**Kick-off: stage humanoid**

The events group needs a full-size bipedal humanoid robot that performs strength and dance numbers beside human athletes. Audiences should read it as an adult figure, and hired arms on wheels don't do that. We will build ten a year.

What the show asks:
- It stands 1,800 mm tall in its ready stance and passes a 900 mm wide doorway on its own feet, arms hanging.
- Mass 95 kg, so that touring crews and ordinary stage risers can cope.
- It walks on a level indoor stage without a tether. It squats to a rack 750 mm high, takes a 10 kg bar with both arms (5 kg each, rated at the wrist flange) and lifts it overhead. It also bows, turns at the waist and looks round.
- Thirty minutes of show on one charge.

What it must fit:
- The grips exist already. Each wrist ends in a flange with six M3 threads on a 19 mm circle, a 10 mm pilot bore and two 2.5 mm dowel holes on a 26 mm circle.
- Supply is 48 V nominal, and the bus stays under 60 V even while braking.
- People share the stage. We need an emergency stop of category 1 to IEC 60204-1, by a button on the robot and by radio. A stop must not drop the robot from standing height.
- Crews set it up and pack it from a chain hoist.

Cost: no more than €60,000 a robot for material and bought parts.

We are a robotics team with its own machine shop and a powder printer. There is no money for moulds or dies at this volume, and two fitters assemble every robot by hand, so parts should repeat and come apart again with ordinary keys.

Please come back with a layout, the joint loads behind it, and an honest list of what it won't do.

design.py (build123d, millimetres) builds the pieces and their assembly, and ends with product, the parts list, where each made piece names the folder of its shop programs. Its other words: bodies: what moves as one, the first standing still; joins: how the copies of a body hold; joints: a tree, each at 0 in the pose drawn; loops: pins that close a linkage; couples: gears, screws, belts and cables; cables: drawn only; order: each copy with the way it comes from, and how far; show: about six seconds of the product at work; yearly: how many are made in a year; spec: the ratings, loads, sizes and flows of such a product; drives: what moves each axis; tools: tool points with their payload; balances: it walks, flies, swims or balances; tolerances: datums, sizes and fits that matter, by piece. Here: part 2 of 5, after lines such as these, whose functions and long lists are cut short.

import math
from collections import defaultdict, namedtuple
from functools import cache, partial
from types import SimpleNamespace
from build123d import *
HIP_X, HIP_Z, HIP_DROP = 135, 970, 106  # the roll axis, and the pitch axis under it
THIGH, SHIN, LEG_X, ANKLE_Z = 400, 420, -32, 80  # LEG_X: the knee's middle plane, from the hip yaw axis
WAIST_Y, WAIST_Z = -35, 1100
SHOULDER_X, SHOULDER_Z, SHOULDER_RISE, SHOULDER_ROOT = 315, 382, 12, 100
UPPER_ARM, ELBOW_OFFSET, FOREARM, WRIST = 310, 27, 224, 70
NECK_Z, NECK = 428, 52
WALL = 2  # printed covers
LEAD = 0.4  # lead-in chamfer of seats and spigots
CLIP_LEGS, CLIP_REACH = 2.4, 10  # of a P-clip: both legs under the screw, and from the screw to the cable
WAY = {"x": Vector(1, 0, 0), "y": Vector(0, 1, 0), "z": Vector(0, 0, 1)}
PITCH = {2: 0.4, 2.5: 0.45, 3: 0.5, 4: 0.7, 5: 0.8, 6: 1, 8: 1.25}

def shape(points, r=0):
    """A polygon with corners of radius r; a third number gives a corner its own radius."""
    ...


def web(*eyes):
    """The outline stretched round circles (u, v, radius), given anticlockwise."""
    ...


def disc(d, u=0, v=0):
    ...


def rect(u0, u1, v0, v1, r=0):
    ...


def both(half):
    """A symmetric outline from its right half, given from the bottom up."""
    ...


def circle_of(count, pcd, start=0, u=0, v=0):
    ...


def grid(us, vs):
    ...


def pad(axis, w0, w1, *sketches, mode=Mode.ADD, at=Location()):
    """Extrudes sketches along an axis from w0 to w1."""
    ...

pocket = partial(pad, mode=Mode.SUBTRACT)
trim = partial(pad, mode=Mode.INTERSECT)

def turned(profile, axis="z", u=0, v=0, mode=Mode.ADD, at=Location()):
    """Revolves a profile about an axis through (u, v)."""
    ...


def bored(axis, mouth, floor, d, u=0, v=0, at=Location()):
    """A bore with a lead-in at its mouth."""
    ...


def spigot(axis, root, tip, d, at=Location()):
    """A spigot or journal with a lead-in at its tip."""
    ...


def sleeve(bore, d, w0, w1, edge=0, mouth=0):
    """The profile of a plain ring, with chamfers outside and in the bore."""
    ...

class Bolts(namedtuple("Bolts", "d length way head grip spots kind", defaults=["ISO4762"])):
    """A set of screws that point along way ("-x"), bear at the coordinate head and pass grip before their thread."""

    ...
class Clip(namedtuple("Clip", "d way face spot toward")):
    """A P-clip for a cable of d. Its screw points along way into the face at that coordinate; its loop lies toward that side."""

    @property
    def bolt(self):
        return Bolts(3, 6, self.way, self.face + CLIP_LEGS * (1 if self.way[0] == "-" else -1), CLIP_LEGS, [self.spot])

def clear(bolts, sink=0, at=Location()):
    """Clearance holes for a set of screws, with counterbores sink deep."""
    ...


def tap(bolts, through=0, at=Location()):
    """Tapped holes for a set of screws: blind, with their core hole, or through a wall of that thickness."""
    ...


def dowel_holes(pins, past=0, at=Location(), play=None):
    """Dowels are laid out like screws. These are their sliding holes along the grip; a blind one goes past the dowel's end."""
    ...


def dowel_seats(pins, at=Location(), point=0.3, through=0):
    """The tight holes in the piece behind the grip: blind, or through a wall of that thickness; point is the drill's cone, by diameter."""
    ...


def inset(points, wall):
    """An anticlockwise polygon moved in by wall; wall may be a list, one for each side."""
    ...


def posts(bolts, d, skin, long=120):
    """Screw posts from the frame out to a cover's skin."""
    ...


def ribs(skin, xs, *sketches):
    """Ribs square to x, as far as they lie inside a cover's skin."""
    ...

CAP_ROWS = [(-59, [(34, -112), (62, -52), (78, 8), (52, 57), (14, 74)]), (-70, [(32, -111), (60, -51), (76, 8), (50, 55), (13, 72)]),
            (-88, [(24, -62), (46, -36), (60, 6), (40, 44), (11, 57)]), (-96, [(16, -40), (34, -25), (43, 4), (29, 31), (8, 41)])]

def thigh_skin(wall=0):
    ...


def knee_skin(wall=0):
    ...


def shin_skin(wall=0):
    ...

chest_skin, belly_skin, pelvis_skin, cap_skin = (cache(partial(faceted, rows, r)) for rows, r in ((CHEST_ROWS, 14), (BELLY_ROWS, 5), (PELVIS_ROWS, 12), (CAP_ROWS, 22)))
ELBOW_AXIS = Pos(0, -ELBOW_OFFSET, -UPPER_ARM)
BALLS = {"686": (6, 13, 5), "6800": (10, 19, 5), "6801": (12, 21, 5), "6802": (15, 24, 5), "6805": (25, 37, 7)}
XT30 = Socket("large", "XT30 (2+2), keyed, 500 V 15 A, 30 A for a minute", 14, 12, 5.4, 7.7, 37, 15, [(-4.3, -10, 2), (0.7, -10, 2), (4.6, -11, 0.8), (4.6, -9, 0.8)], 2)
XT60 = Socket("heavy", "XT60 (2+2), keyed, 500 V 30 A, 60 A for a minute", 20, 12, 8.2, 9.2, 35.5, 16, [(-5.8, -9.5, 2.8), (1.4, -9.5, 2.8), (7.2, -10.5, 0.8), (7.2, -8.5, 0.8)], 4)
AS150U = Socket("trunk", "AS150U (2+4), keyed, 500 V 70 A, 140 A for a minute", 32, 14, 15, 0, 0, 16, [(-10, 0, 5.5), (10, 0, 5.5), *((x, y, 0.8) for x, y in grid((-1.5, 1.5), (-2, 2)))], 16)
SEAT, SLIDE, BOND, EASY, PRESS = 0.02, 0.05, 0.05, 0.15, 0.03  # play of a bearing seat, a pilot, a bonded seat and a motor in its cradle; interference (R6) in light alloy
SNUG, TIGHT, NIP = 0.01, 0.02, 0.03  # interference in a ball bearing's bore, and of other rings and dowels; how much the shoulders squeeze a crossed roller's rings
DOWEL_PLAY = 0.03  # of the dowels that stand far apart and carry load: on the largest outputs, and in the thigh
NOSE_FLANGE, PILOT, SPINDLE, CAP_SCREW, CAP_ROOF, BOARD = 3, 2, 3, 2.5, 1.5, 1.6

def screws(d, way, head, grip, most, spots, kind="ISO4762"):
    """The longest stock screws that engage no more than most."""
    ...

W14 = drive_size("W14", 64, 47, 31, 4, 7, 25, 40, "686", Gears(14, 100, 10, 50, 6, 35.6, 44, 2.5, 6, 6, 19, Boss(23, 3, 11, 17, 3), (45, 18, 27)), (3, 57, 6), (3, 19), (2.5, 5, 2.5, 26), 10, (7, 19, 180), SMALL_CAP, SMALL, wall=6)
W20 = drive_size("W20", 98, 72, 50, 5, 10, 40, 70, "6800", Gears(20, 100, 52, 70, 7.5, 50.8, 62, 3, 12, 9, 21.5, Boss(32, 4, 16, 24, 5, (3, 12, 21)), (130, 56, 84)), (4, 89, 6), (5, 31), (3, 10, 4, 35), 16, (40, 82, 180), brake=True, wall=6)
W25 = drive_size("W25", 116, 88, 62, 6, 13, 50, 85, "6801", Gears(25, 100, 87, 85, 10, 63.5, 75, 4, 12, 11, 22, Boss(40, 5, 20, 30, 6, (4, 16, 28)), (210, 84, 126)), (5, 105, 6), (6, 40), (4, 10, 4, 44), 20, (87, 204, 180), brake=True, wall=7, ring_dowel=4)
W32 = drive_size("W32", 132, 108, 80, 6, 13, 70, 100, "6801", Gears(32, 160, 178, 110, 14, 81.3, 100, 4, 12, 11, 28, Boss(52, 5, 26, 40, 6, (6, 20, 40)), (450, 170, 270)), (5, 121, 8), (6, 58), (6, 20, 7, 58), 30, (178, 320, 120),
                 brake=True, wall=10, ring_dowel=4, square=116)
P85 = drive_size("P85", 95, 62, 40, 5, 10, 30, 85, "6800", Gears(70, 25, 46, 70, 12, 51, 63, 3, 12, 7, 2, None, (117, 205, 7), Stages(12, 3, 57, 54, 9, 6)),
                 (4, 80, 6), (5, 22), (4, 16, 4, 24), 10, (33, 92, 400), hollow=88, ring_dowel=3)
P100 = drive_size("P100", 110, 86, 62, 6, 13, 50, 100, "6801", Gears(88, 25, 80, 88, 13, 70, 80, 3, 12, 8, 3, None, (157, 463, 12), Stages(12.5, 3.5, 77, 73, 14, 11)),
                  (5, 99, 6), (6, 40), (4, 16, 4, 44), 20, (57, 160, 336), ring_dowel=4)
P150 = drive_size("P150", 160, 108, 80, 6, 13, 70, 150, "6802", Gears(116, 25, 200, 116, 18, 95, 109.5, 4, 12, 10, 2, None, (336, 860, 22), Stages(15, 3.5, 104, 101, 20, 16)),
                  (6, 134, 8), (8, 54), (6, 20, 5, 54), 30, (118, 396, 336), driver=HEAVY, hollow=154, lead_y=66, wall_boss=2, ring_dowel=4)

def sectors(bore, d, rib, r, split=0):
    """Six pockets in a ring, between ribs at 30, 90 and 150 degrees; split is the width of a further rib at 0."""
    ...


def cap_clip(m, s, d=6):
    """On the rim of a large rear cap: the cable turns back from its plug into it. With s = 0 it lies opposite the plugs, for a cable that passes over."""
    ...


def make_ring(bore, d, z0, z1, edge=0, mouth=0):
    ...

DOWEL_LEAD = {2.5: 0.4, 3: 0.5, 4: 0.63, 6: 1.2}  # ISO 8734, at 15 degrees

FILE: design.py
def make_dowel(d, long):
    """The end that goes in first lies on z = 0."""
    lead = DOWEL_LEAD[d]
    with BuildPart() as pin:
        turned([(0, 0), (d - 2 * lead * math.tan(math.radians(15)), 0), (d, lead), (d, long), (0, long)])
        fillet(pin.edges().sort_by(Axis.Z)[-1], 0.08 * d)
    return pin.part


def make_pull_dowel(d, long, thread):
    core = thread - PITCH[thread]
    with BuildPart() as pin:
        turned([(0, -long), (d, -long, 0.5), (d, 0, 0.3), (core, 0), (core, -2 * thread), (0, -2 * thread - 1)])
    return pin.part


SCREW_HEADS = {"ISO4762": {2: (3.8, 1.5), 2.5: (4.5, 2), 3: (5.5, 2.5), 4: (7, 3), 5: (8.5, 4), 6: (10, 5), 8: (13, 6)}, "ISO7380": {3: (5.7, 2), 4: (7.6, 2.5), 5: (9.5, 3), 6: (10.5, 4), 8: (14, 5)}}


def make_screw(kind, d, length):
    head, key = SCREW_HEADS[kind][d]
    high = d if kind == "ISO4762" else 0.55 * d
    crown = [(head, high)] if kind == "ISO4762" else [(head, 0.3 * high), (0.55 * head, high)]
    with BuildPart() as screw:
        turned([(0, -length), (d, -length), (d, 0), (head, 0), *crown, (0, high)])
        pocket("z", high, high / 2, shape(circle_of(6, key / math.cos(math.pi / 6))))
    return screw.part


# ---------------------------------------------------------------- how links meet drives
def point(place, *p):
    return [round(c, 4) for c in (place * Pos(*(p or (0, 0, 0)))).position]


def heading(place, way):
    vector = WAY[way[1]] * (1 if way[0] == "+" else -1) if isinstance(way, str) else Vector(way).normalized()
    return [round(c, 7) for c in (place * Pos(vector)).position - place.position]


class Seat:
    """Where a drive sits in a link: its output face is at that point and looks that way, and its plug lies toward plug."""

    def __init__(self, m, way, at, plug, grip, kind="ISO4762"):
        z, y = Vector(heading(Location(), way)), Vector(heading(Location(), plug))
        self.m, self.place, d = m, Plane(at, x_dir=y.cross(z), z_dir=z).location, m.mount[0]
        self.out = screws(m.out[0], "-z", grip, grip + m.free, m.bite, m.out_spots, kind)  # the driven link, grip thick, onto the output
        self.rear = screws(d, "-z", -m.seat, m.back - m.seat, 2 * d, m.mount_spots)  # through the gear housing into a link behind it
        if m.wave:  # through the gear housing into a link round the nose
            self.front = screws(d, "+z", -m.back, m.back - m.seat, m.seat - 1, m.mount_spots)
        else:  # through a link round the nose into the gear housing
            self.front = screws(d, "-z", -1 - d, -1 - d - m.z_split, 8, m.mount_spots)

    def hub(self, sink=0, at=None, past=0.6):
        """Spigot, screw holes and dowel holes of the driven link; those go past the dowels' ends."""
        at = self.place if at is None else at
        spigot("z", 0, -PILOT, self.m.pilot - SLIDE, at)
        clear(self.out, sink, at)
        dowel_holes(self.m.out_dowels, past, at, DOWEL_PLAY if self.m in (W32, P150) else SEAT)

    def nose(self):
        """The bore for the nose, and two holes for the heads that clock it."""
        bored("z", -self.m.seat, -1, self.m.nose, at=self.place)
        pocket("z", -self.m.seat, -1, *(disc(SCREW_HEADS["ISO4762"][CAP_SCREW][0] + 0.2, *spot) for spot in self.m.nose_bolts.spots), at=self.place)

    def collar(self, under=0):
        """Bore and screw holes of a link round the nose."""
        self.nose()
        if self.m.wave:
            tap(self.front, self.m.seat - 1, self.place)
        else:
            clear(self.front, self.m.mount[0] + under, self.place)

    def cradle(self, through=0):
        """Bore and tapped holes of a link round the motor."""
        bored("z", -self.m.back, -self.m.long - 1, self.m.barrel + EASY, at=self.place)
        tap(self.rear, through, self.place)


def blended(r, *faces):
    """Sketches united, with a radius wherever they meet."""
    whole = faces[0].fuse(*faces[1:]).clean().faces()[0]
    old = [Vector(v) for face in faces for v in face.vertices()]
    return whole.fillet_2d(r, [v for v in whole.vertices() if min((Vector(v) - p).length for p in old) > 1e-4])


def sided(make_left):
    """A piece with a left and a right form: the right one is the mirror image."""
    left = cache(make_left)
    return lambda side="left": left() if side == "left" else mirror(left(), Plane.YZ)


IDLER = BALLS["6805"]  # opposite a drive's output
WINDOW = XT30.x + XT30.wide / 2 + 3  # half width of a window for both plugs of a drive

# ---------------------------------------------------------------- shoulder
YOKE_Y, CHEEK, YOKE_Z, YOKE_D = 58, 8, -112, 126
ROOT_D, ROOT_X, LUG_X, LUG_Z, RING_D, FRONT_RING_Y = 118, 10 - SHOULDER_ROOT, -70, 36, 146, -36
SHOULDER_PITCH = Seat(W25, "+x", (-SHOULDER_ROOT, 0, 0), "-z", 3.5)
SHOULDER_ROLL = Seat(W25, "+y", (0, YOKE_Y, 0), "-x", 3)
ARM_TWIST = Seat(W25, "+z", (0, 0, YOKE_Z), "+y", 3.5)
REAR_RING_Y = YOKE_Y - W25.seat
RING_X, CUFF_D, CUFF_LONG = -79, 122, 40
FRONT_RING_BOLTS = Bolts(5, 12, "+y", FRONT_RING_Y - 3, 3, grid([RING_X], (-24, 0, 24)))
REAR_RING_BOLTS = Bolts(5, 16, "-y", REAR_RING_Y + 7, 7, grid([RING_X], (-17, 0, 17)))
RING_DOWELS = Bolts(6, 20, "-y", YOKE_Y - 1, W25.seat - 1, grid([RING_X], (-29, 29)))  # they carry the roll drive's reaction, 3.5 kN each at its peak
CUFF_BOLT, CUFF_TURNS = Bolts(3, 8, "-z", CUFF_D / 2, (CUFF_D - ROOT_D) / 2, [(ROOT_X - 3, 0)], "ISO7380"), [Rot(22.5 + 45 * k, 0, 0) for k in range(8)]
CHEEK_BOLTS = Bolts(5, 12, "-y", YOKE_Y + 3, 3, grid((-7, 7), [YOKE_Z + 9]))
CHEEK_DOWELS = Bolts(6, 20, "-y", YOKE_Y + CHEEK, CHEEK, grid((-17, 17), [YOKE_Z + 9]))  # they carry the roll torque
RING_CLIPS = [Clip(6, "+y", FRONT_RING_Y - CHEEK, (-64, z), (-1, 0, 0)) for z in (-32, 32)]
CAP_BOLTS = Bolts(3, 35, "+y", -YOKE_Y - CHEEK - 30, 30, circle_of(3, 54, 30))


def make_shoulder_base():
    with BuildPart() as base:
        pad("x", 4 - SHOULDER_ROOT, ROOT_X, disc(ROOT_D))
        pad("x", -SHOULDER_ROOT, ROOT_X, disc(W25.face + 4))
        pad("x", ROOT_X, LUG_X, rect(FRONT_RING_Y, FRONT_RING_Y + 12, -LUG_Z, LUG_Z), rect(REAR_RING_Y - 12, REAR_RING_Y, -LUG_Z, LUG_Z))
        SHOULDER_PITCH.hub(sink=7)
        tap(FRONT_RING_BOLTS, through=12)
        tap(REAR_RING_BOLTS, through=12)
        dowel_seats(RING_DOWELS, through=12)
        for turn in CUFF_TURNS:
            tap(CUFF_BOLT, at=turn)
    return base.part


def make_shoulder_cuff():
    """In the frame of the pitch drive, whose screws it covers."""
    top = ROOT_X + SHOULDER_ROOT
    with BuildPart() as cuff:
        turned(sleeve(ROOT_D + 2 * SLIDE, CUFF_D, top, top - CUFF_LONG, LEAD, LEAD))
        for turn in CUFF_TURNS:
            clear(CUFF_BOLT, at=SHOULDER_PITCH.place.inverse() * turn)
    return cuff.part


def shoulder_ring():
    return blended(7, disc(RING_D), rect(ROOT_X, 0, -LUG_Z, LUG_Z))


def make_shoulder_rear_ring():
    with BuildPart() as ring:
        pad("y", REAR_RING_Y, YOKE_Y - 1, shoulder_ring())
        SHOULDER_ROLL.collar()
        clear(REAR_RING_BOLTS, sink=6)
        dowel_holes(RING_DOWELS)
        pocket("y", REAR_RING_Y, YOKE_Y - 4, *(face for face in sectors(W25.od + 1, RING_D - 6, 6, 3.2) if face.center().X > -50))  # they save weight
        pocket("y", REAR_RING_Y, YOKE_Y, *(disc(3.4, *spot) for spot in circle_of(12, 130, 15)))  # for cable ties
    return ring.part


def make_shoulder_front_ring():
    face, end = FRONT_RING_Y - CHEEK, YOKE_Y - W25.long - 1
    with BuildPart() as ring:
        pad("y", face, FRONT_RING_Y, shoulder_ring())
        pad("y", FRONT_RING_Y, FRONT_RING_Y + 12, (disc(RING_D) & rect(LUG_X + 2, RING_D, -RING_D, RING_D)).face())
        pocket("y", FRONT_RING_Y - 4, 0, disc(RING_D - 16))
        pad("y", 1 - YOKE_Y, face, disc(W25.barrel + 7))
        pad("y", -YOKE_Y, face, disc(IDLER[0] + 3))
        spigot("y", face, -YOKE_Y - IDLER[2], IDLER[0] + SNUG)
        bored("y", FRONT_RING_Y - 4, end, W25.barrel + EASY)
        pocket("y", -YOKE_Y, face, rect(-60, -26, -WINDOW, WINDOW, 4))  # the plugs' window
        pocket("y", face, 0, *(disc(7, *spot) for spot in circle_of(12, 116, -120)[:9]))
        clear(FRONT_RING_BOLTS, sink=6)
        for clip in RING_CLIPS:
            tap(clip.bolt)
    return ring.part


def shoulder_cheek():
    return web((0, 0, 34), (-21, YOKE_Z + 5, 3), (21, YOKE_Z + 5, 3))


def make_shoulder_drive_cheek():
    with BuildPart() as cheek:
        pad("y", YOKE_Y, YOKE_Y + CHEEK, shoulder_cheek())
        SHOULDER_ROLL.hub(sink=6)
        clear(CHEEK_BOLTS, sink=6)
        dowel_holes(CHEEK_DOWELS)
        tap(CAP_BOLTS.opposite(), through=CHEEK)
    return cheek.part


def make_shoulder_idler_cheek():
    with BuildPart() as cheek:
        pad("y", -YOKE_Y, -YOKE_Y - CHEEK, shoulder_cheek())
        bored("y", -YOKE_Y, -YOKE_Y - IDLER[2], IDLER[1] - TIGHT)
        pocket("y", -YOKE_Y, -YOKE_Y - CHEEK, disc(IDLER[1] - 4), rect(-17, 17, -90, -40, 9))
        clear(CHEEK_BOLTS.opposite(), sink=6)
        dowel_holes(CHEEK_DOWELS.opposite())
        tap(CAP_BOLTS, through=CHEEK)
    return cheek.part


def make_shoulder_yoke_base():
    with BuildPart() as base:
        pad("z", YOKE_Z - 10, YOKE_Z + 10, disc(YOKE_D))
        pad("z", YOKE_Z, YOKE_Z + 15, *(rect(-22, 22, s * (YOKE_Y - 22), s * YOKE_Y) for s in (1, -1)))
        pocket("z", YOKE_Z + 2, 0, *(rect(-40, 40, s * YOKE_Y, s * YOKE_D) for s in (1, -1)))
        pocket("z", YOKE_Z - 10, YOKE_Z, disc(W25.od - 1))
        pocket("z", YOKE_Z, 0, *(disc(14, *spot) for turn in (-44, -22, 0, 22, 44) for spot in circle_of(2, 98, turn)))  # a key reaches the twist drive's screws through these
        ARM_TWIST.hub(sink=7)
        for bolts, pins in ((CHEEK_BOLTS, CHEEK_DOWELS), (CHEEK_BOLTS.opposite(), CHEEK_DOWELS.opposite())):
            tap(bolts)
            dowel_seats(pins)
    return base.part


def make_shoulder_cap():
    face = CAP_ROWS[-1][0]
    with BuildPart() as cap:
        add(cap_skin())
        add(cap_skin(WALL), mode=Mode.SUBTRACT)
        pad("y", face + 1, face + 8, disc(76))
        turned([(0, face - 1), (74, face - 1), (66, face + 5), (0, face + 5)], "y", mode=Mode.SUBTRACT)
        turned([(0, face - 4), (60, face - 4, 1.5), (62, face + 6), (0, face + 6)], "y")
        pocket("y", face - 1, face + 9, disc(40))
        pad("y", face + 7, -YOKE_Y - CHEEK, *(disc(9, *spot) for spot in CAP_BOLTS.spots))
        pocket("y", 0, -YOKE_Y - CHEEK - 0.5, rect(-28, 28, YOKE_Z - 5, YOKE_Z + 12))
        clear(CAP_BOLTS, sink=10)
    return cap.part


# ---------------------------------------------------------------- upper arm, elbow, forearm
ARM_FLOOR, ARM_END, ELBOW_X, ELBOW_PAD, ELBOW_BASE_Z, FOREARM_END, FLOOR = -250, -260, 49, 27, -62, -174, 6
ELBOW = Seat(W20, "+x", (ELBOW_X, 0, 0), "+y", CHEEK)
FOREARM_TWIST = Seat(W20, "+z", (0, 0, ELBOW_BASE_Z), "+y", 4.5)
ELBOW_PAD_BOLTS = Bolts(5, 12, "-z", ARM_FLOOR + FLOOR - 1, FLOOR - 1, grid((-19, 19), (-8, 20)))
ELBOW_CHEEK_BOLTS = Bolts(5, 16, "-x", ELBOW_X + CHEEK, CHEEK, grid([ELBOW_OFFSET + y for y in (-16, -5.3, 5.3, 16)], [ELBOW_BASE_Z + 5.5]))
ELBOW_DOWELS = Bolts(6, 20, "-x", ELBOW_X + CHEEK, CHEEK, grid((ELBOW_OFFSET - 25, ELBOW_OFFSET + 25), [ELBOW_BASE_Z + 5.5]))  # they carry the elbow's torque
WRIST_PAD_BOLTS = Bolts(4, 12, "-z", FOREARM_END + FLOOR, FLOOR, grid((-15, 15), (-8, 8)))
PORT_HIGH, PLUG_Z = 14, BOARD + XT30.high / 2
ARM_PORT_Z, FOREARM_PORT_Z = YOKE_Z + W25.z_board - PLUG_Z, ELBOW_BASE_Z + W20.z_board - PLUG_Z
PORT_LONG = 2 * WINDOW + 6
ARM_TOP, ARM_FLAT, FOREARM_TOP, FOREARM_FLAT, FLAT_LONG = YOKE_Z - W25.back, 55.8, ELBOW_BASE_Z - W20.back, 50.2, 15  # each collar has a flat in front and behind
ARM_CLIPS, FOREARM_CLIPS = ([Clip(6, "-y", flat, (x, top - 4.5), (0, 0, -1)) for x in (6, -6)] for flat, top in ((ARM_FLAT, ARM_TOP), (FOREARM_FLAT, FOREARM_TOP)))


def plug_port(z):
    """A window in a shell's back, right over the sockets of its drive."""
    pocket("y", 0, 60, web(*((s * (PORT_LONG - PORT_HIGH) / 2, z, PORT_HIGH / 2) for s in (1, -1))))


def collar_flats(top, clips):
    """The rear flat seats the clip of the cable that crosses the twist joint."""
    for s in (1, -1):
        pocket("y", s * clips[0].face, s * 60, rect(-20, 20, top, top - FLAT_LONG))
    for clip in clips:
        tap(clip.bolt)

def make_upper_arm_shell():
    top, bore, floor = ARM_TOP, W25.barrel + EASY, ELBOW_PAD_BOLTS.head
    with BuildPart() as shell:
        turned([(bore, top, LEAD), (114, top, LEAD), (114, top - 14), (110, top - 15), (93, ARM_END, 1), (85, ARM_END), (85, ARM_FLOOR), (0, ARM_FLOOR),
                (0, floor), (89, floor), (bore, YOKE_Z - W25.long + 4)])
        tap(ARM_TWIST.rear, at=ARM_TWIST.place)
        collar_flats(top, ARM_CLIPS)
        plug_port(ARM_PORT_Z)
        pocket("y", 0, -60, disc(7, 0, floor + 5))
        clear(ELBOW_PAD_BOLTS)
    return shell.part


@sided
def make_elbow_holder():
    """Its origin is on the elbow's axis."""
    top, front, rear = UPPER_ARM + ARM_FLOOR, ELBOW_OFFSET - ELBOW_PAD, ELBOW_OFFSET + ELBOW_PAD
    with BuildPart() as holder:
        pad("x", -ELBOW_PAD, ELBOW_X - W20.back, blended(5.1, disc(W20.od), shape([(front, 0), (44, 0), (rear, 30, 8), (rear, top), (front, top)])))
        pad("x", ELBOW_X - W20.back, ELBOW_PAD, (rect(front, rear, 34, top) - disc(W20.od + 1)).face())
        ELBOW.cradle()
        tap(ELBOW_PAD_BOLTS, at=ELBOW_AXIS.inverse())
    return holder.part


@sided
def make_elbow_cheek():
    with BuildPart() as cheek:
        pad("x", ELBOW_X, ELBOW_X + CHEEK, web((0, 0, 32), *((*spot, 7) for spot in ELBOW_DOWELS.spots)))
        ELBOW.hub()
        clear(ELBOW_CHEEK_BOLTS)
        dowel_holes(ELBOW_DOWELS)
    return cheek.part


def make_elbow_base():
    """Its origin is on the forearm's axis."""
    with BuildPart() as base:
        pad("z", ELBOW_BASE_Z, ELBOW_BASE_Z + 11, web((0, 0, 48), (ELBOW_X - 2, -30, 2), (ELBOW_X - 2, 30, 2)))
        FOREARM_TWIST.hub(sink=7)
        tap(ELBOW_CHEEK_BOLTS, at=Pos(0, -ELBOW_OFFSET, 0))
        dowel_seats(ELBOW_DOWELS, Pos(0, -ELBOW_OFFSET, 0))
    return base.part


def make_forearm_shell():
    top, bore = FOREARM_TOP, W20.barrel + EASY
    with BuildPart() as shell:
        turned([(bore, top, LEAD), (103, top, 1), (102, top - 8), (85, FOREARM_END, 4), (0, FOREARM_END), (0, FOREARM_END + FLOOR), (bore, FOREARM_END + FLOOR)])
        tap(FOREARM_TWIST.rear, at=FOREARM_TWIST.place)
        collar_flats(top, FOREARM_CLIPS)
        plug_port(FOREARM_PORT_Z)
        pocket("y", 0, -60, disc(7, 0, FOREARM_END + FLOOR + 5))
        clear(WRIST_PAD_BOLTS)
    return shell.part


# ---------------------------------------------------------------- wrist
WRIST_X, WRIST_WIDE, HAND_Y, HAND_D, WRIST_BEARING = 25, 31, -37, 70, (50, 65, 7)
WRIST_BEND = Seat(W14, "+x", (WRIST_X, 0, 0), "+y", 5.5)
WRIST_TILT = Seat(W14, "-y", (0, HAND_Y, -WRIST), "-x", 0)  # its output is the hand flange: six M3 on a 19 circle round a 10 pilot, and two dowel holes
WRIST_TOP = HAND_Y + W14.seat
WRIST_BOLTS = Bolts(3, 8, "+y", WRIST_TOP - 3.5, 3.5, grid((-28, 28), (-28, -38)))
SLEEVE_BOLTS = screws(3, "-z", -4, W14.back - 4, 8, W14.mount_spots)  # sunk: their heads stay 1 below the hand flange


def make_wrist_holder():
    """Its origin is on the wrist's bend axis."""
    top, side = FOREARM + FOREARM_END, WRIST_WIDE - WRIST_BEARING[2] - 0.5
    with BuildPart() as holder:
        pad("x", -side, WRIST_X - W14.back, blended(7, disc(W14.od), rect(-12.5, 12.5, 0, top)))
        pad("x", -side, side, rect(-12.5, 12.5, top - 12, top))
        WRIST_BEND.cradle(through=side + WRIST_X - W14.back)
        tap(WRIST_PAD_BOLTS, at=Pos(0, 0, FOREARM))
    return holder.part


def wrist_cheek(x0, x1, r):
    pad("x", x0, x1, web((0, 0, r), (WRIST_TOP + 2, -41, 2), (WRIST_TOP + 12, -41, 2)))
    tap(WRIST_BOLTS)


@sided
def make_wrist_drive_cheek():
    with BuildPart() as cheek:
        wrist_cheek(WRIST_X, WRIST_WIDE, -WRIST_TOP)
        WRIST_BEND.hub(sink=4)
    return cheek.part


@sided
def make_wrist_idler_cheek():
    with BuildPart() as cheek:
        wrist_cheek(-WRIST_WIDE, WRIST_BEARING[2] - WRIST_WIDE, 35.5)
        pad("x", -WRIST_WIDE - 1, -WRIST_WIDE, disc(71))  # a lip for the bearing to stop on
        bored("x", WRIST_BEARING[2] - WRIST_WIDE, -WRIST_WIDE, WRIST_BEARING[1] - PRESS)
        pocket("x", -WRIST_WIDE - 1, 0, disc(WRIST_BEARING[1] - 3), rect(-50, WRIST_TOP, -60, -18, 3.5))
    return cheek.part


def make_wrist_plate():
    with BuildPart() as plate:
        pad("y", HAND_Y + 1, WRIST_TOP, blended(7, disc(HAND_D, 0, -WRIST), rect(-WRIST_WIDE - 1.5, WRIST_WIDE + 1.5, -WRIST, -23)))
        WRIST_TILT.nose()
        clear(SLEEVE_BOLTS, 4, WRIST_TILT.place)
        clear(WRIST_BOLTS, sink=4)
    return plate.part


def make_wrist_sleeve():
    end, step = -W14.long - 1, -W14.back
    with BuildPart() as cover:
        turned([(W14.od + 0.2, -15, LEAD), (HAND_D, -15, 1), (HAND_D, end, 1.5), (W14.od + 1, end), (W14.od + 1, step - 6), (W14.barrel + 0.4, step - 6), (W14.barrel + 0.4, step), (W14.od + 0.2, step)])
        tap(SLEEVE_BOLTS, through=6)
        pocket("z", end, W14.z_board, rect(-13, 13, 20, HAND_D))  # the plug's notch
        pocket("z", end, -20, *(rect(s * (HAND_D / 2 - 1.2), s * HAND_D, -20, 20) for s in (1, -1)))  # flats
    return cover.part


# ---------------------------------------------------------------- hip
ROLL_Y, YAW_Z, HIP_PLATE, THIGH_X, HIP_PAD = 95, -7, 12, LEG_X - 18, 31
HIP_ROLL, ROLL_CASE = Seat(P150, "-y", (0, ROLL_Y, 0), "+z", HIP_PLATE), Rot(0, -90, 0)  # the case is turned so that its sockets face the pelvis board
GUSSET_X, GUSSET_TOP, BRACKET_HALF = 38.5, 28, 47
HIP_YAW = Seat(P100, "-z", (0, 0, YAW_Z), "-y", 7)
HIP_PITCH = Seat(P150, "-x", (THIGH_X, 0, 0), "+z", HIP_PLATE, "ISO7380")


def make_hip_bracket():
    """Two gussets run from the upright to beside the yaw drive, and carry the pitch drive's torque."""
    half, ring, top, face = P150.face / 2, P100.od / 2 + 2, HIP_PLATE / 2, ROLL_Y - HIP_PLATE
    plan = shape(both([(ring, 0), (ring, 34, 60), (BRACKET_HALF, 70, 30), (BRACKET_HALF, ROLL_Y)]))
    with BuildPart() as bracket:
        pad("z", -top, GUSSET_TOP, plan)
        pocket("z", top, half, disc(P100.od + 1), rect(-GUSSET_X, GUSSET_X, 0, face, 8.3))
        pocket("x", -ring, ring, shape([(-1, top), (14, top, 9), (44, GUSSET_TOP, 20), (face, GUSSET_TOP), (face, half), (-1, half)]))  # gussets
        pad("z", -top, top, disc(2 * ring))
        pad("y", face, ROLL_Y, shape(both([(BRACKET_HALF, -half, 19), (BRACKET_HALF, half - 6), (BRACKET_HALF - 6, half)])))
        HIP_YAW.collar()
        HIP_ROLL.hub()
    return bracket.part


def make_hip_yoke():
    top, inner, seat = HIP_DROP + YAW_Z, THIGH_X + 1, THIGH_X + P150.seat
    with BuildPart() as yoke:
        pad("x", inner, HIP_PAD, blended(11, disc(168, 0, 3), rect(-38, 38, 0, top)))
        pocket("x", seat, HIP_PAD, disc(P150.od + 0.6), rect(-32, 32, 60, top - HIP_YAW.out.head, 6.2))
        pocket("y", -100, 100, shape([(seat, -100), (60, -100), (60, 78), (HIP_PAD - 8, 78, 30), (-14, 56, 70), (seat, 10, 30)]))  # the hood's sweep
        HIP_PITCH.collar()
        HIP_YAW.hub(at=Pos(0, 0, HIP_DROP) * HIP_YAW.place)
    return yoke.part


# ---------------------------------------------------------------- thigh and knee
KNEE_DRIVE_Z, PLATE_X, CRANK, CRANK_UP, ROD_WIDE, KNEE_PIN, ROD_PIN = -168, LEG_X + 18, 52, 65, 10, 20, 12
KNEE = Seat(P150, "-x", (PLATE_X - 1, 0, KNEE_DRIVE_Z), "+z", 7, "ISO7380")
LEVER = (-CRANK * math.cos(math.radians(CRANK_UP)), CRANK * math.sin(math.radians(CRANK_UP)))  # of crank and shin alike: a parallelogram
THIGH_POSTS = [(-44, -88), (44, -88), (28, -256), (4, -320)]
THIGH_BOLTS = Bolts(6, 25, "-x", PLATE_X + CHEEK, CHEEK, THIGH_POSTS)
# Two ring dowels round the farthest screws locate the plate, and carry 9.5 kN without the screws' friction (95 MPa).
# In each piece their seats and the knee pin's bore are cut in one set-up
THIGH_DOWELS = Bolts(10, 10, "-x", PLATE_X + 5, 5, THIGH_POSTS[::3])
INNER_COVER_BOLTS = Bolts(4, 12, "+x", THIGH_X - CHEEK - 5, 5, [(-50, -110), (-42, -225), (42, -120), (36, -210)])
OUTER_COVER_BOLTS = Bolts(4, 12, "-x", PLATE_X + CHEEK + 5, 5, [(-66, -102), (-30, -272), (66, -102)])
COVER_SEAM = 8
CALF_ROOM = disc(110, 74, 74 - THIGH)  # for the upper ankle drive when the knee is shut
IN_THE_POWDER = Rot(41, 0, 0)  # the front cover is longer than the printer's chamber and lies slanted in it
# The rod's needle bearings bear 10.8 kN: the drive's peak from 20 to 110 degrees of knee; toward the ends the controller lowers it to 190 N m
NEEDLES = {KNEE_PIN: (26, 12), ROD_PIN: (16, 10)}
NEEDLE_PLAY, END_PLAY, ROD_PLAY = 0.03, 0.05, 0.1  # of the fitted needles (F8) on an h5 pin; beside each thrust washer; beside those of the rod, which has no shim
THRUST = {KNEE_PIN: (36, 1.5), ROD_PIN: (22, 0.5)}
SHIN_HALF, ROD_SLOT, ROD_PIN_LONG = 17.6, ROD_WIDE + 2 * (THRUST[ROD_PIN][1] + ROD_PLAY), 33
THRUST_X = SHIN_HALF + END_PLAY + THRUST[KNEE_PIN][1]  # the floors of the knee washers' seats, from the knee's middle plane
KNEE_SHIM = 0.5  # under the thigh frame's washer: fork, washers and shin are measured, and it is picked to leave END_PLAY a side
KNEE_SPIGOT = 16  # the knee pin's end in the thigh plate
KNEE_WASHER = (6.4, 22, 2)
KNEE_BOLT = Bolts(6, 8, "-x", PLATE_X + CHEEK + KNEE_WASHER[2], KNEE_WASHER[2] + 0.2, [(0, -THIGH)], "ISO7380")
KNEE_AXLE = Pos(0, 0, -THIGH) * Rot(0, 90, 0)
THIGH_CLIP = Clip(6, "+x", THIGH_X - CHEEK, (16, -290), (0, 1, -0.4))


@sided
def make_thigh_frame():
    back = THIGH_X - HIP_PLATE
    with BuildPart() as frame:
        pad("x", back, THIGH_X, web((0, 0, 70), (0, -THIGH, 25)))
        pad("x", THIGH_X, PLATE_X, *(disc(17, *spot) for spot in THIGH_POSTS[:2]), web((*THIGH_POSTS[2], 8), (*THIGH_POSTS[3], 8)))
        pocket("x", back, THIGH_X - CHEEK, rect(-80, 80, -450, -100))
        pocket("x", back, THIGH_X - 3, rect(-32, 32, -94, -46, 9))
        pocket("x", back, THIGH_X, shape([(-30, -238), (26, -238), (32, -108), (-38, -108)], 12), web((-14, -268, 17), (-18, -335, 8)))
        pocket("x", back, THIGH_X, CALF_ROOM, *(disc(26, *spot) for spot in circle_of(9, 104, -30)[:7]))
        bored("x", THIGH_X - CHEEK, THIGH_X, KNEE_PIN, 0, -THIGH)
        pocket("x", LEG_X - THRUST_X - KNEE_SHIM, THIGH_X, disc(THRUST[KNEE_PIN][0] + 0.2, 0, -THIGH))
        HIP_PITCH.hub()
        tap(THIGH_BOLTS)
        for spot in THIGH_DOWELS.spots:
            bored("x", PLATE_X, THIGH_DOWELS.head - THIGH_DOWELS.length - 0.5, THIGH_DOWELS.d - TIGHT, *spot)
        tap(INNER_COVER_BOLTS, through=CHEEK)
        tap(THIGH_CLIP.bolt)
    return frame.part


@sided
def make_thigh_plate():
    with BuildPart() as plate:
        pad("x", PLATE_X, PLATE_X + CHEEK, web((58, -95, 20), (-58, -95, 20), (-1, KNEE_DRIVE_Z, 81), (0, -THIGH, 26), (1, KNEE_DRIVE_Z, 81)))
        pad("x", PLATE_X, PLATE_X + HIP_PLATE, disc(P150.od - 6, 0, KNEE_DRIVE_Z))
        pocket("x", PLATE_X, 0, CALF_ROOM, disc(P150.od + 6), web((-26, -300, 14), (-12, -358, 12)))
        pocket("x", PLATE_X, LEG_X + THRUST_X, disc(THRUST[KNEE_PIN][0] + 0.2, 0, -THIGH))
        bored("x", LEG_X + THRUST_X, PLATE_X + CHEEK, KNEE_SPIGOT, 0, -THIGH)
        KNEE.collar()
        clear(THIGH_BOLTS)
        for spot in THIGH_DOWELS.spots:
            bored("x", PLATE_X, THIGH_DOWELS.head + 0.5, THIGH_DOWELS.d + DOWEL_PLAY, *spot)
        tap(OUTER_COVER_BOLTS, through=CHEEK)
    return plate.part


@sided
def make_knee_crank():
    """In the frame of the drive's output. A fork holds the pin at both ends; its bridge trails the rod."""
    thick, eyes = PLATE_X - 1 - LEG_X - ROD_SLOT / 2, [(0, CRANK, 13), (-22, CRANK - 2, 11)]
    with BuildPart() as crank:
        pad("z", 0, thick, web((0, 0, 38), *eyes))
        pad("z", thick, ROD_PIN_LONG, web(*eyes))
        pocket("z", thick, thick + ROD_SLOT, rect(-14, 20, 0, 2 * CRANK))
        bored("z", ROD_PIN_LONG, 0, ROD_PIN - PRESS, 0, CRANK)
        KNEE.hub(sink=6, at=Location())
    return crank.part


def make_knee_rod():
    long = THIGH + KNEE_DRIVE_Z
    with BuildPart() as rod:
        pad("x", -ROD_WIDE / 2, ROD_WIDE / 2, blended(20, disc(25), rect(-7, 7, -long, 0), disc(25, 0, -long)))
        for z in (0, -long):
            bored("x", ROD_WIDE / 2, -ROD_WIDE / 2, NEEDLES[ROD_PIN][0] - PRESS, 0, z)
    return rod.part


def make_rod_pin():
    """Hardened, and ground to h5 for the needles; the interference is in the holes that hold its ends."""
    return make_ring(0, ROD_PIN, 0, ROD_PIN_LONG, LEAD)


def make_knee_pin():
    """Along the knee's axis; case-hardened and ground to h5. It slides in, and its screw draws its shoulder against the thigh plate alone, so the fork isn't pinched."""
    shoulder, tip = LEG_X + THRUST_X, KNEE_BOLT.head - KNEE_BOLT.grip
    with BuildPart() as pin:
        turned([(0, THIGH_X - CHEEK), (KNEE_PIN - SNUG, THIGH_X - CHEEK, LEAD), (KNEE_PIN - SNUG, shoulder, LEAD), (KNEE_SPIGOT - SEAT, shoulder), (KNEE_SPIGOT - SEAT, tip, LEAD), (0, tip)])
        fillet(pin.edges().filter_by(GeomType.CIRCLE).filter_by_position(Axis.Z, shoulder - 0.1, shoulder + 0.1).sort_by(SortBy.RADIUS)[0], LEAD)
        tap(KNEE_BOLT, at=KNEE_AXLE.inverse())
    return pin.part


@cache
def thigh_shell():
    with BuildPart() as shell:
        add(thigh_skin())
        add(thigh_skin(WALL), mode=Mode.SUBTRACT)
        trim("y", -150, 150, shape([(-110, -408), (-71, -408, 5), (-57, -342, 8), (-4, -342, 8), (13, -408, 10), (90, -408), (90, 30), (57, 30), (51, -40, 20), (-66, -70), (-110, -76)]))
        trim("x", -150, 150, shape([(-120, -420), (COVER_SEAM, -420), (COVER_SEAM, -262), (120, -215), (120, -80), (48, 28, 45), (-48, 28, 45), (-120, -80)]))
        for bolts in (INNER_COVER_BOLTS, OUTER_COVER_BOLTS):
            posts(bolts, 12, thigh_skin(WALL / 2))
            clear(bolts, sink=100)
    return shell.part


@sided
def make_thigh_front_cover():
    with BuildPart() as cover:
        with Locations(IN_THE_POWDER):
            add(thigh_shell())
        pocket("x", -150, 150, rect(COVER_SEAM - 0.5, 150, -450, 50), at=IN_THE_POWDER)
    return cover.part


@sided
def make_thigh_rear_cover():
    with BuildPart() as cover:
        add(thigh_shell())
        pocket("x", -150, 150, rect(-150, COVER_SEAM + 0.1, -450, 50))
    return cover.part


# ---------------------------------------------------------------- shin, ankle, foot
ANKLE_DRIVE_X, ANKLE_DRIVE_Z, SHIN_RING, FORK_HALF, CROSS_HALF, CROSS_LONG = 30, (-105, -210), 104, 20.5, 10.5, 36
ANKLE_PIN, BUSH_OD, BUSH_LONG, ANKLE_CRANK, CRANK_DOWN, BALL_WIDE, ROD_END_LONG = 10, 12, 10, 56, 17, 20, 36
BUSH_FLANGE, BALL_WASHER = (18, 1), (8.2, 18, 2)  # the flanges take the ankle's thrust; the hard washer spreads the ball's sleeve over the crank
ROD_THREAD, ANKLE_RODS = 22, {"outer": 270, "inner": 159}
ANKLES = [Seat(P85, way, (s * ANKLE_DRIVE_X, 0, z), "+z", 7) for way, s, z in zip(("+x", "-x"), (1, -1), ANKLE_DRIVE_Z)]
KNEE_COVER_BOLTS, SHIN_COVER_BOLTS = (Bolts(3, 10, "-x", SHIN_HALF + 4, 4, [spot]) for spot in ((-51, -62), (-23, -285)))
FOOT_SHAFT, FOOT_SHAFT_D, FOOT_SHAFT_HALF, LUG_HALF = (56, 0), 13, 32, 13
FOOT_TOP, SENSOR_TOP, SENSOR_HIGH, SOLE = -30, -36, 28, 6
FOOT_OUTLINE = shape([(-52, -170, 36), (52, -170, 36), (50, 90, 24), (-50, 90, 24)])
SENSOR_TOP_BOLTS = Bolts(5, 12, "-z", FOOT_TOP - 2, 4, circle_of(4, 56, 45))
SENSOR_SOLE_BOLTS = Bolts(5, 12, "+z", SENSOR_TOP - SENSOR_HIGH - 4, 4, circle_of(4, 56, 45))
CRANK_BALL_BOLT = Bolts(8, 30, "-z", CHEEK + BALL_WASHER[2] + BALL_WIDE, BALL_WASHER[2] + BALL_WIDE, [(0, ANKLE_CRANK)], "ISO7380")  # 22 N m give 16 kN; 8 keep the sleeve seated
FOOT_BALL_BOLT = Bolts(8, 30, "-x", FOOT_SHAFT_HALF + BALL_WIDE, BALL_WIDE, [(0, 0)], "ISO7380")
SHIN_CLIP = Clip(4, "-x", 2, (-3, -322), (0, 1, 0))
STAY_BOLTS = Bolts(3, 8, "+z", -P85.long - 3, 3, [cap_clip(P85, s).spot for s in (-1, 1)], "ISO7380")
STAY_CLIPS = [Clip(6, "-z", -P85.long, (s * (CLIP_REACH + XT30.x), 60), (-s, 0, 0)) for s in (1, -1)]


@cache
def shin_outline():
    upper, lower = ANKLE_DRIVE_Z
    return blended(9, web((0, 0, 21), (*LEVER, 12)), web((0, 0, 22), (0, upper, 42)), web((0, upper, SHIN_RING / 2), (0, lower, SHIN_RING / 2)),
                   web((0, lower, 40), (0, -SHIN, 16)), web((*KNEE_COVER_BOLTS.spots[0], 6), (-25, -80, 12)))


def shin_rests(*zs):
    """Ribs that rest on the shin's front edge above and below a cover's screws, so that it can't rock on them."""
    return [(rect(-80, -10, z - 8, z + 8) - Pos(-0.15, 0) * shin_outline()).face() for z in zs]


@sided
def make_shin():
    upper, lower = ANKLE_DRIVE_Z
    with BuildPart() as shin:
        pad("x", -SHIN_HALF, SHIN_HALF, shin_outline())
        pad("x", -FORK_HALF, FORK_HALF, web((0, -SHIN, 15), (0, 38 - SHIN, 15)))
        for seat in ANKLES:
            pad("z", -1, -ANKLE_DRIVE_X, disc(SHIN_RING - 2), at=seat.place)
            pocket("z", -P85.seat, -P85.long, disc(P85.od + 0.6), at=seat.place)
            seat.collar()
        for s in (1, -1):
            pocket("x", s * 2, s * FORK_HALF, shape([(-18, -368), (18, -368), (30, -263), (-16, -263), (-16, -296), (-25, -308)], 9))
            bored("x", s * SHIN_HALF, 0, NEEDLES[KNEE_PIN][0] - PRESS)
            bored("x", s * SHIN_HALF, 0, ROD_PIN - PRESS, *LEVER)
        pocket("x", -FORK_HALF, FORK_HALF, disc(BUSH_OD, 0, -SHIN), rect(-21, 21, -50, -28, 10),
               *(disc(22, y, (upper + lower) / 2) for y in (-38, 38)))
        pocket("y", -60, 60, rect(-ROD_SLOT / 2, ROD_SLOT / 2, -22, 80, 5.2), rect(-CROSS_HALF, CROSS_HALF, -SHIN - 40, 29 - SHIN, 5.2))
        for bolts in (KNEE_COVER_BOLTS, SHIN_COVER_BOLTS):
            tap(bolts)
            tap(bolts.opposite())
        tap(SHIN_CLIP.bolt, through=4)
    return shin.part


def make_knee_cover():
    with BuildPart() as cover:
        add(knee_skin())
        add(knee_skin(WALL), mode=Mode.SUBTRACT)
        ribs(knee_skin(WALL / 2), (-9, 9), *shin_rests(-37, -110))
        for bolts in (KNEE_COVER_BOLTS, KNEE_COVER_BOLTS.opposite()):
            posts(bolts, 10, knee_skin(WALL / 2))
            clear(bolts, sink=40)
    return cover.part


def make_shin_cover():
    with BuildPart() as cover:
        add(shin_skin())
        add(shin_skin(WALL), mode=Mode.SUBTRACT)
        trim("y", -90, 10, shape(both([(15, -370, 10), (24, -386, 4), (70, -386), (70, -190), (36, -174, 20), (20, -149, 14)])))
        ribs(shin_skin(WALL / 2), [0], *shin_rests(-190, -350))
        for bolts in (SHIN_COVER_BOLTS, SHIN_COVER_BOLTS.opposite()):
            posts(bolts, 10, shin_skin(WALL / 2))
            clear(bolts, sink=40)
    return cover.part


def make_cable_stay():
    """In the frame of the outer ankle drive. It stands on the rear cap and holds the clip between the knee's loop and its plug."""
    corners = [*STAY_BOLTS.spots, *(clip.spot for clip in STAY_CLIPS)]
    with BuildPart() as stay:
        pad("z", -P85.long, STAY_BOLTS.head, web(*((*spot, 5) for spot in corners)))
        pocket("z", -P85.long, STAY_BOLTS.head, shape(inset(corners, 4), 9))
        clear(STAY_BOLTS)
        for clip in STAY_CLIPS:
            tap(clip.bolt, through=STAY_BOLTS.grip)
    return stay.part


def make_ankle_crank():
    """In the frame of the drive's output."""
    with BuildPart() as crank:
        pad("z", 0, CHEEK, web((0, 0, 18), (0, ANKLE_CRANK, BALL_WASHER[1] / 2)))
        ANKLES[0].hub(sink=6, at=Location())
        tap(CRANK_BALL_BOLT, through=CHEEK)
    return crank.part


def make_ankle_rod(long):
    """M8 at both ends."""
    with BuildPart() as rod:
        turned([(0, 0), (8, 0, 0.8), (8, long, 0.8), (0, long)])
    return rod.part


def make_lock_nut():
    with BuildPart() as nut:
        pad("z", 0, 4, shape(circle_of(6, 15)))
        pocket("z", 0, 4, disc(8))
    return nut.part


def make_rod_end():
    with BuildPart() as eye:
        pad("x", -4, 4, disc(25))
        turned([(0, -10.5), (7.6, -10.5), (7.6, -14), (12.5, -19), (12.5, -ROD_END_LONG), (0, -ROD_END_LONG)])
        pad("z", -ROD_END_LONG, 5 - ROD_END_LONG, shape(circle_of(6, 16)))
        pocket("z", -ROD_END_LONG, 16 - ROD_END_LONG, disc(8))
        Sphere(9.55, mode=Mode.SUBTRACT)
    return eye.part


def make_rod_end_ball():
    with BuildPart() as ball:
        Sphere(9.5)
        pad("z", -BALL_WIDE / 2, BALL_WIDE / 2, disc(10.4))
        pocket("z", -BALL_WIDE, BALL_WIDE, disc(8.1))
    return ball.part


def make_ankle_bush():
    """Its flange lies under z = 0."""
    with BuildPart() as bush:
        turned([(ANKLE_PIN + SLIDE, -BUSH_FLANGE[1], 0.3), (BUSH_FLANGE[0], -BUSH_FLANGE[1], 0.5), (BUSH_FLANGE[0], 0), (BUSH_OD + TIGHT, 0), (BUSH_OD + TIGHT, BUSH_LONG - 2, 0.3), (ANKLE_PIN + SLIDE, BUSH_LONG - 2, 0.3)])
    return bush.part


def make_ankle_cross():
    """Its holes are reamed just under size (M7), so that no m6 dowel is loose and each can still be pulled."""
    half, long = (size - BUSH_FLANGE[1] - END_PLAY for size in (CROSS_HALF, CROSS_LONG))
    d = ANKLE_PIN - SNUG
    with BuildPart() as cross:
        pad("x", -half, half, rect(-long, long, -9, 9, 1))
        for s in (1, -1):
            bored("x", s * half, 0, d)
            turned([(0, s * CROSS_LONG), (d, s * CROSS_LONG), (d, s * (CROSS_LONG - 21)), (0, s * (CROSS_LONG - 24))], "y", mode=Mode.SUBTRACT)
    return cross.part


def make_foot_yoke():
    lug = shape(both([(LUG_HALF, FOOT_TOP), (LUG_HALF, 12, 11)]))
    with BuildPart() as yoke:
        pad("z", SENSOR_TOP, FOOT_TOP, shape(both([(30, -100), (44, -70), (44, 20), (26, 70)]), 14))
        pad("y", -CROSS_LONG, -CROSS_LONG - BUSH_LONG, lug)
        pad("y", CROSS_LONG, CROSS_LONG + 31, lug)
        pocket("y", -70, 70, disc(BUSH_OD))
        pocket("x", -20, 20, disc(FOOT_SHAFT_D, *FOOT_SHAFT))
        clear(SENSOR_TOP_BOLTS, sink=3)
    return yoke.part


def make_foot_shaft():
    """It is pressed in until its collar meets the lug."""
    d = FOOT_SHAFT_D + PRESS
    with BuildPart() as shaft:
        turned([(0, -FOOT_SHAFT_HALF), (d, -FOOT_SHAFT_HALF, LEAD), (d, LUG_HALF), (FOOT_SHAFT_D + 2, LUG_HALF), (FOOT_SHAFT_D + 2, LUG_HALF + 2), (FOOT_SHAFT_D, LUG_HALF + 3),
                (FOOT_SHAFT_D, FOOT_SHAFT_HALF, LEAD), (0, FOOT_SHAFT_HALF)])
        for bolt in (FOOT_BALL_BOLT, FOOT_BALL_BOLT.opposite()):
            tap(bolt, at=Rot(0, -90, 0))
    return shaft.part


def make_force_sensor():
    low = SENSOR_TOP - SENSOR_HIGH
    with BuildPart() as sensor:
        turned([(0, low), (70, low, 1), (70, low + 13), (67, low + 13), (67, low + 15), (70, low + 15), (70, SENSOR_TOP, 1), (0, SENSOR_TOP)])
        pad("y", 30, 42, rect(-8, 8, SENSOR_TOP - 11, SENSOR_TOP - 3, 1))  # plug
        tap(SENSOR_TOP_BOLTS)
        tap(SENSOR_SOLE_BOLTS)
    return sensor.part


def make_sole_plate():
    """Solid under the instep, with two ribs that carry the toe box past the sensor to the heel."""
    top = SENSOR_TOP - SENSOR_HIGH
    with BuildPart() as plate:
        pad("z", SOLE - ANKLE_Z, top, FOOT_OUTLINE)
        pad("z", top, top + 6, shape(both([(30, -150, 6), (30, -128, 7), (50, -128, 3), (50, -108, 3), (30, -108, 7), (30, -80, 20), (44, -56, 20), (44, 46, 7), (48, 54, 3), (48, 70, 3)])))
        pad("z", top, top + 16, rect(-30, 30, -150, -39, 6))
        pad("z", top, top + 23, *(rect(s * 7, s * 20, -50, -42, 1) for s in (1, -1)))
        pocket("z", top, top + 16, rect(-26, 26, -146, -54, 7), shape([(-37, -37, 30), (37, -37, 30), (37, 64, 7), (-37, 64, 7)]))
        pocket("z", SOLE - ANKLE_Z, top - 3, *(rect(s * 2, s * wide, y0, y1, 9) for s in (1, -1) for y0, y1, wide in ((-157, -121, 38), (-117, -81, 46), (48, 80, 42))))
        clear(SENSOR_SOLE_BOLTS, sink=7)
    return plate.part


def make_sole():
    with BuildPart() as sole:
        pad("z", 0, SOLE, FOOT_OUTLINE)
    return sole.part


# ---------------------------------------------------------------- pelvis, in the product's frame
FORK_Z = -80  # the waist fork's foot, from the waist's centre
DECK_TOP = WAIST_Z + FORK_Z - 1
WAIST_YAW = Seat(P100, "+z", (0, WAIST_Y, DECK_TOP + 1), "+y", 4)
KEEL_Z, KEEL_Y, PELVIS_REAR = 957, ROLL_Y + 1 - HIP_PLATE, ROLL_Y + P150.seat
PELVIS_BOARD, PELVIS_BOARD_Y, PELVIS_BOARD_Z, TRAY_RIM, LID_ROOM = (96, 64), PELVIS_REAR + 5, 968, 8, 22  # LID_ROOM clears a blade fuse in its holder
PELVIS_BOARD_BOLTS, PELVIS_LID_BOLTS = (Bolts(3, long, "-y", PELVIS_BOARD_Y + top, PELVIS_BOARD_Y + top - PELVIS_REAR, [(x, PELVIS_BOARD_Z + z) for x, z in spots])
                                        for long, top, spots in ((12, BOARD, grid([0], (27, -7))), (14, BOARD + WALL, grid((-43.5, 43.5), [9]))))

BRANCH_SOCKETS = {"trunk": (AS150U, 22, 22), "roll": (XT60, 33, -1), "pitch": (XT60, 33, -13), "knee": (XT60, 33, -25)}  # of the left leg, upright, at (x, z) from the board's middle
KEEL_CLIP = Clip(6, "+z", KEEL_Z, (-39, 60), (0, -1, 0))
PELVIS_BOLTS = Bolts(6, 30, "-y", PELVIS_REAR - 7, PELVIS_REAR - 7 - KEEL_Y, grid((-39, 39), (KEEL_Z + 8, KEEL_Z + 32, DECK_TOP - 6)))
PELVIS_COVER_BOLTS = Bolts(4, 12, "+z", DECK_TOP - HIP_PLATE - 4, 4, grid((-22, 22), [-106]))


def make_pelvis_deck():
    with BuildPart() as deck:
        pad("z", DECK_TOP - HIP_PLATE, DECK_TOP, blended(9, disc(P100.od + 6, 0, WAIST_Y), rect(-46, 46, WAIST_Y, KEEL_Y), rect(-30, 30, -114, WAIST_Y - 1)))
        pad("z", KEEL_Z, DECK_TOP, *(rect(s * 32, s * 46, 16, KEEL_Y) for s in (1, -1)))
        pocket("z", DECK_TOP - HIP_PLATE, DECK_TOP, rect(-32, 32, 34, 120, 9))  # the waist roll drive dips in here
        WAIST_YAW.collar()
        tap(PELVIS_BOLTS)
        tap(KEEL_CLIP.bolt)
        tap(PELVIS_COVER_BOLTS, through=HIP_PLATE)
    return deck.part


def make_pelvis_back():
    """Twice as thick from each keel to the roll drive's inner screws, where the pitch drive's torque twists it."""
    outline = blended(12, disc(P150.od - 4, HIP_X, HIP_Z), rect(-HIP_X, HIP_X, KEEL_Z, DECK_TOP), disc(P150.od - 4, -HIP_X, HIP_Z))
    with BuildPart() as back:
        pad("y", KEEL_Y, ROLL_Y + 1, *((rect(s * 30, s * 122, 934, 1060) & outline).face() - disc(119, s * HIP_X, HIP_Z) for s in (1, -1)))
        pad("y", ROLL_Y + 1, PELVIS_REAR, outline)
        for s in (1, -1):
            Seat(P150, "-y", (s * HIP_X, ROLL_Y, HIP_Z), (-s, 0, 0), HIP_PLATE).collar(under=HIP_PLATE)
        pocket("y", KEEL_Y, PELVIS_REAR, disc(100, 0, DECK_TOP + 39))
        clear(PELVIS_BOLTS, sink=8)
        tap(PELVIS_BOARD_BOLTS)
        tap(PELVIS_LID_BOLTS)
    return back.part


def upright_pins(port, u, v, turn=0):
    """Places and holes of the pins of a socket that stands upright on a board: plus, minus, then the CAN pairs."""
    return [(*point(Pos(u, v) * Rot(0, 0, turn), x, y - port.pins[0][1], 0)[:2], hole) for x, y, hole in port.pins]


def make_pelvis_board():
    wide, high = PELVIS_BOARD
    with BuildPart() as board:
        pad("z", 0, BOARD, rect(-wide / 2, wide / 2, -high / 2, high / 2))
        pocket("z", 0, BOARD, *(disc(3.2, u, v - PELVIS_BOARD_Z) for u, v in PELVIS_BOARD_BOLTS.spots + PELVIS_LID_BOLTS.spots))
        pocket("z", 0, BOARD, *(disc(hole, u, v) for s in (1, -1) for port, x, z in BRANCH_SOCKETS.values() for u, v, hole in upright_pins(port, s * x, z, 90 - 90 * s)))
    return board.part


def board_edge(by):
    wide, high = PELVIS_BOARD
    return rect(-wide / 2 - by, wide / 2 + by, PELVIS_BOARD_Z - high / 2 - by, PELVIS_BOARD_Z + high / 2 + by, abs(by))


def make_pelvis_tray():
    """It carries the pelvis board by its rim and shields its pins."""
    with BuildPart() as tray:
        pad("y", PELVIS_REAR, PELVIS_BOARD_Y + TRAY_RIM, board_edge(WALL))
        pocket("y", PELVIS_BOARD_Y, PELVIS_BOARD_Y + TRAY_RIM, board_edge(0.4))
        pocket("y", PELVIS_REAR + 1.2, PELVIS_BOARD_Y, board_edge(-1.5))
        for bolts in (PELVIS_BOARD_BOLTS, PELVIS_LID_BOLTS):
            pad("y", PELVIS_REAR, PELVIS_BOARD_Y, *(disc(7.5, *spot) for spot in bolts.spots))
            clear(bolts)
    return tray.part


def make_pelvis_lid():
    """Its skirt laps the tray's rim and the plugs fill its windows, so nothing live can be reached. Two screws free it for the fuses."""
    skirt, roof = PELVIS_BOARD_Y + BOARD + WALL, PELVIS_BOARD_Y + LID_ROOM
    with BuildPart() as lid:
        pad("y", skirt, roof + WALL, board_edge(2 * WALL + 0.3))
        fillet(lid.edges().group_by(Axis.Y)[-1], WALL)
        pocket("y", skirt, roof, board_edge(WALL + 0.3))
        pad("y", PELVIS_BOARD_Y + BOARD, roof, *(disc(9, *spot) for spot in PELVIS_LID_BOLTS.spots))
        clear(PELVIS_LID_BOLTS, sink=LID_ROOM)
        for (port, x, z), s in grid(BRANCH_SOCKETS.values(), (1, -1)):
            wide, high = port.wide / 2 + 0.4, port.high / 2 + 0.4
            pocket("y", roof, roof + WALL, rect(s * x - wide, s * x + wide, PELVIS_BOARD_Z + z - high, PELVIS_BOARD_Z + z + high, 0.5))
    return lid.part


def make_pelvis_cover():
    with BuildPart() as cover:
        add(pelvis_skin())
        add(pelvis_skin(WALL), mode=Mode.SUBTRACT)
        ribs(pelvis_skin(WALL / 2), [x for x, _ in PELVIS_COVER_BOLTS.spots], rect(-200, PELVIS_COVER_BOLTS.spots[0][1], 900, PELVIS_COVER_BOLTS.head + 2))
        pocket("z", DECK_TOP + 20, WAIST_Z, disc(196, 0, WAIST_Y))  # the waist turns in here
        pocket("z", WAIST_Z - 24, WAIST_Z, rect(-110, 110, -150, 0, 20))  # and the belly bows into here
        pocket("z", 900, DECK_TOP, disc(P100.od + 3, 0, WAIST_Y))
        posts(PELVIS_COVER_BOLTS, 12, pelvis_skin(WALL / 2))
        clear(PELVIS_COVER_BOLTS, sink=80)
    return cover.part


# ---------------------------------------------------------------- waist and torso, from the waist's centre
FORK_X, CAGE_X, CAGE_Y, CAGE_WALL, FLOOR_Z, FLOOR_TOP, BATTERY_Z, TRAY_Z, DECK_Z = 57, 118, 74, 6, 48, 58, 70, 212, 414
CAGE_OUT, TRAY_TOP, CROSS_PAD, NOSE_BEARING = CAGE_Y + CAGE_WALL, TRAY_Z + 8, 30, (20, 32, 7)
WAIST_PITCH = Seat(W32, "+x", (FORK_X, 0, 0), "+y", 3)
WAIST_ROLL = Seat(W25, "-y", (0, CAGE_Y - 1, 0), "+z", 7)
NECK_YAW = Seat(W14, "+z", (0, 0, NECK_Z), "+y", 4)
FORK_HALF_Y, FORK_LUG, IDLER_X, TAIL_D = 31, 13, FORK_X - W32.long - 5.5, W32.cap.od + 8  # IDLER_X: the inner face of the cranked cheek
FORK_BOLTS = Bolts(5, 12, "-x", FORK_X + 3, 3, grid((-13, 0, 13), [FORK_Z + FORK_LUG / 2]))
FORK_DOWELS = Bolts(6, 20, "-x", FORK_X + CHEEK, CHEEK, grid((-24, 24), [FORK_Z + FORK_LUG / 2]))  # they carry the pitch torque, 6.7 kN each at its peak
CROSS_CLIPS = [Clip(6, "+x", FORK_X + W32.z_board, (60, s * (CLIP_REACH + XT30.x)), (0, 0, -s)) for s in (1, -1)]
BRACKET_LOW = -26  # clears the fork's foot in the deepest bow
WAIST_CAP_BOLTS = Bolts(4, 10, "+y", -CAGE_OUT - 2, 2, circle_of(6, 40))
WAIST_BRACKET_BOLTS = Bolts(5, 12, "-z", FLOOR_Z + 4, 4, grid((-54, 0, 54), [6 - CAGE_OUT]))
ROOT_BACK = -SHOULDER_ROOT - W25.back
BRACKET_DOWELS = Bolts(4, 16, "-z", FLOOR_TOP, FLOOR_TOP - FLOOR_Z, grid((-45, 45), [6 - CAGE_OUT]))
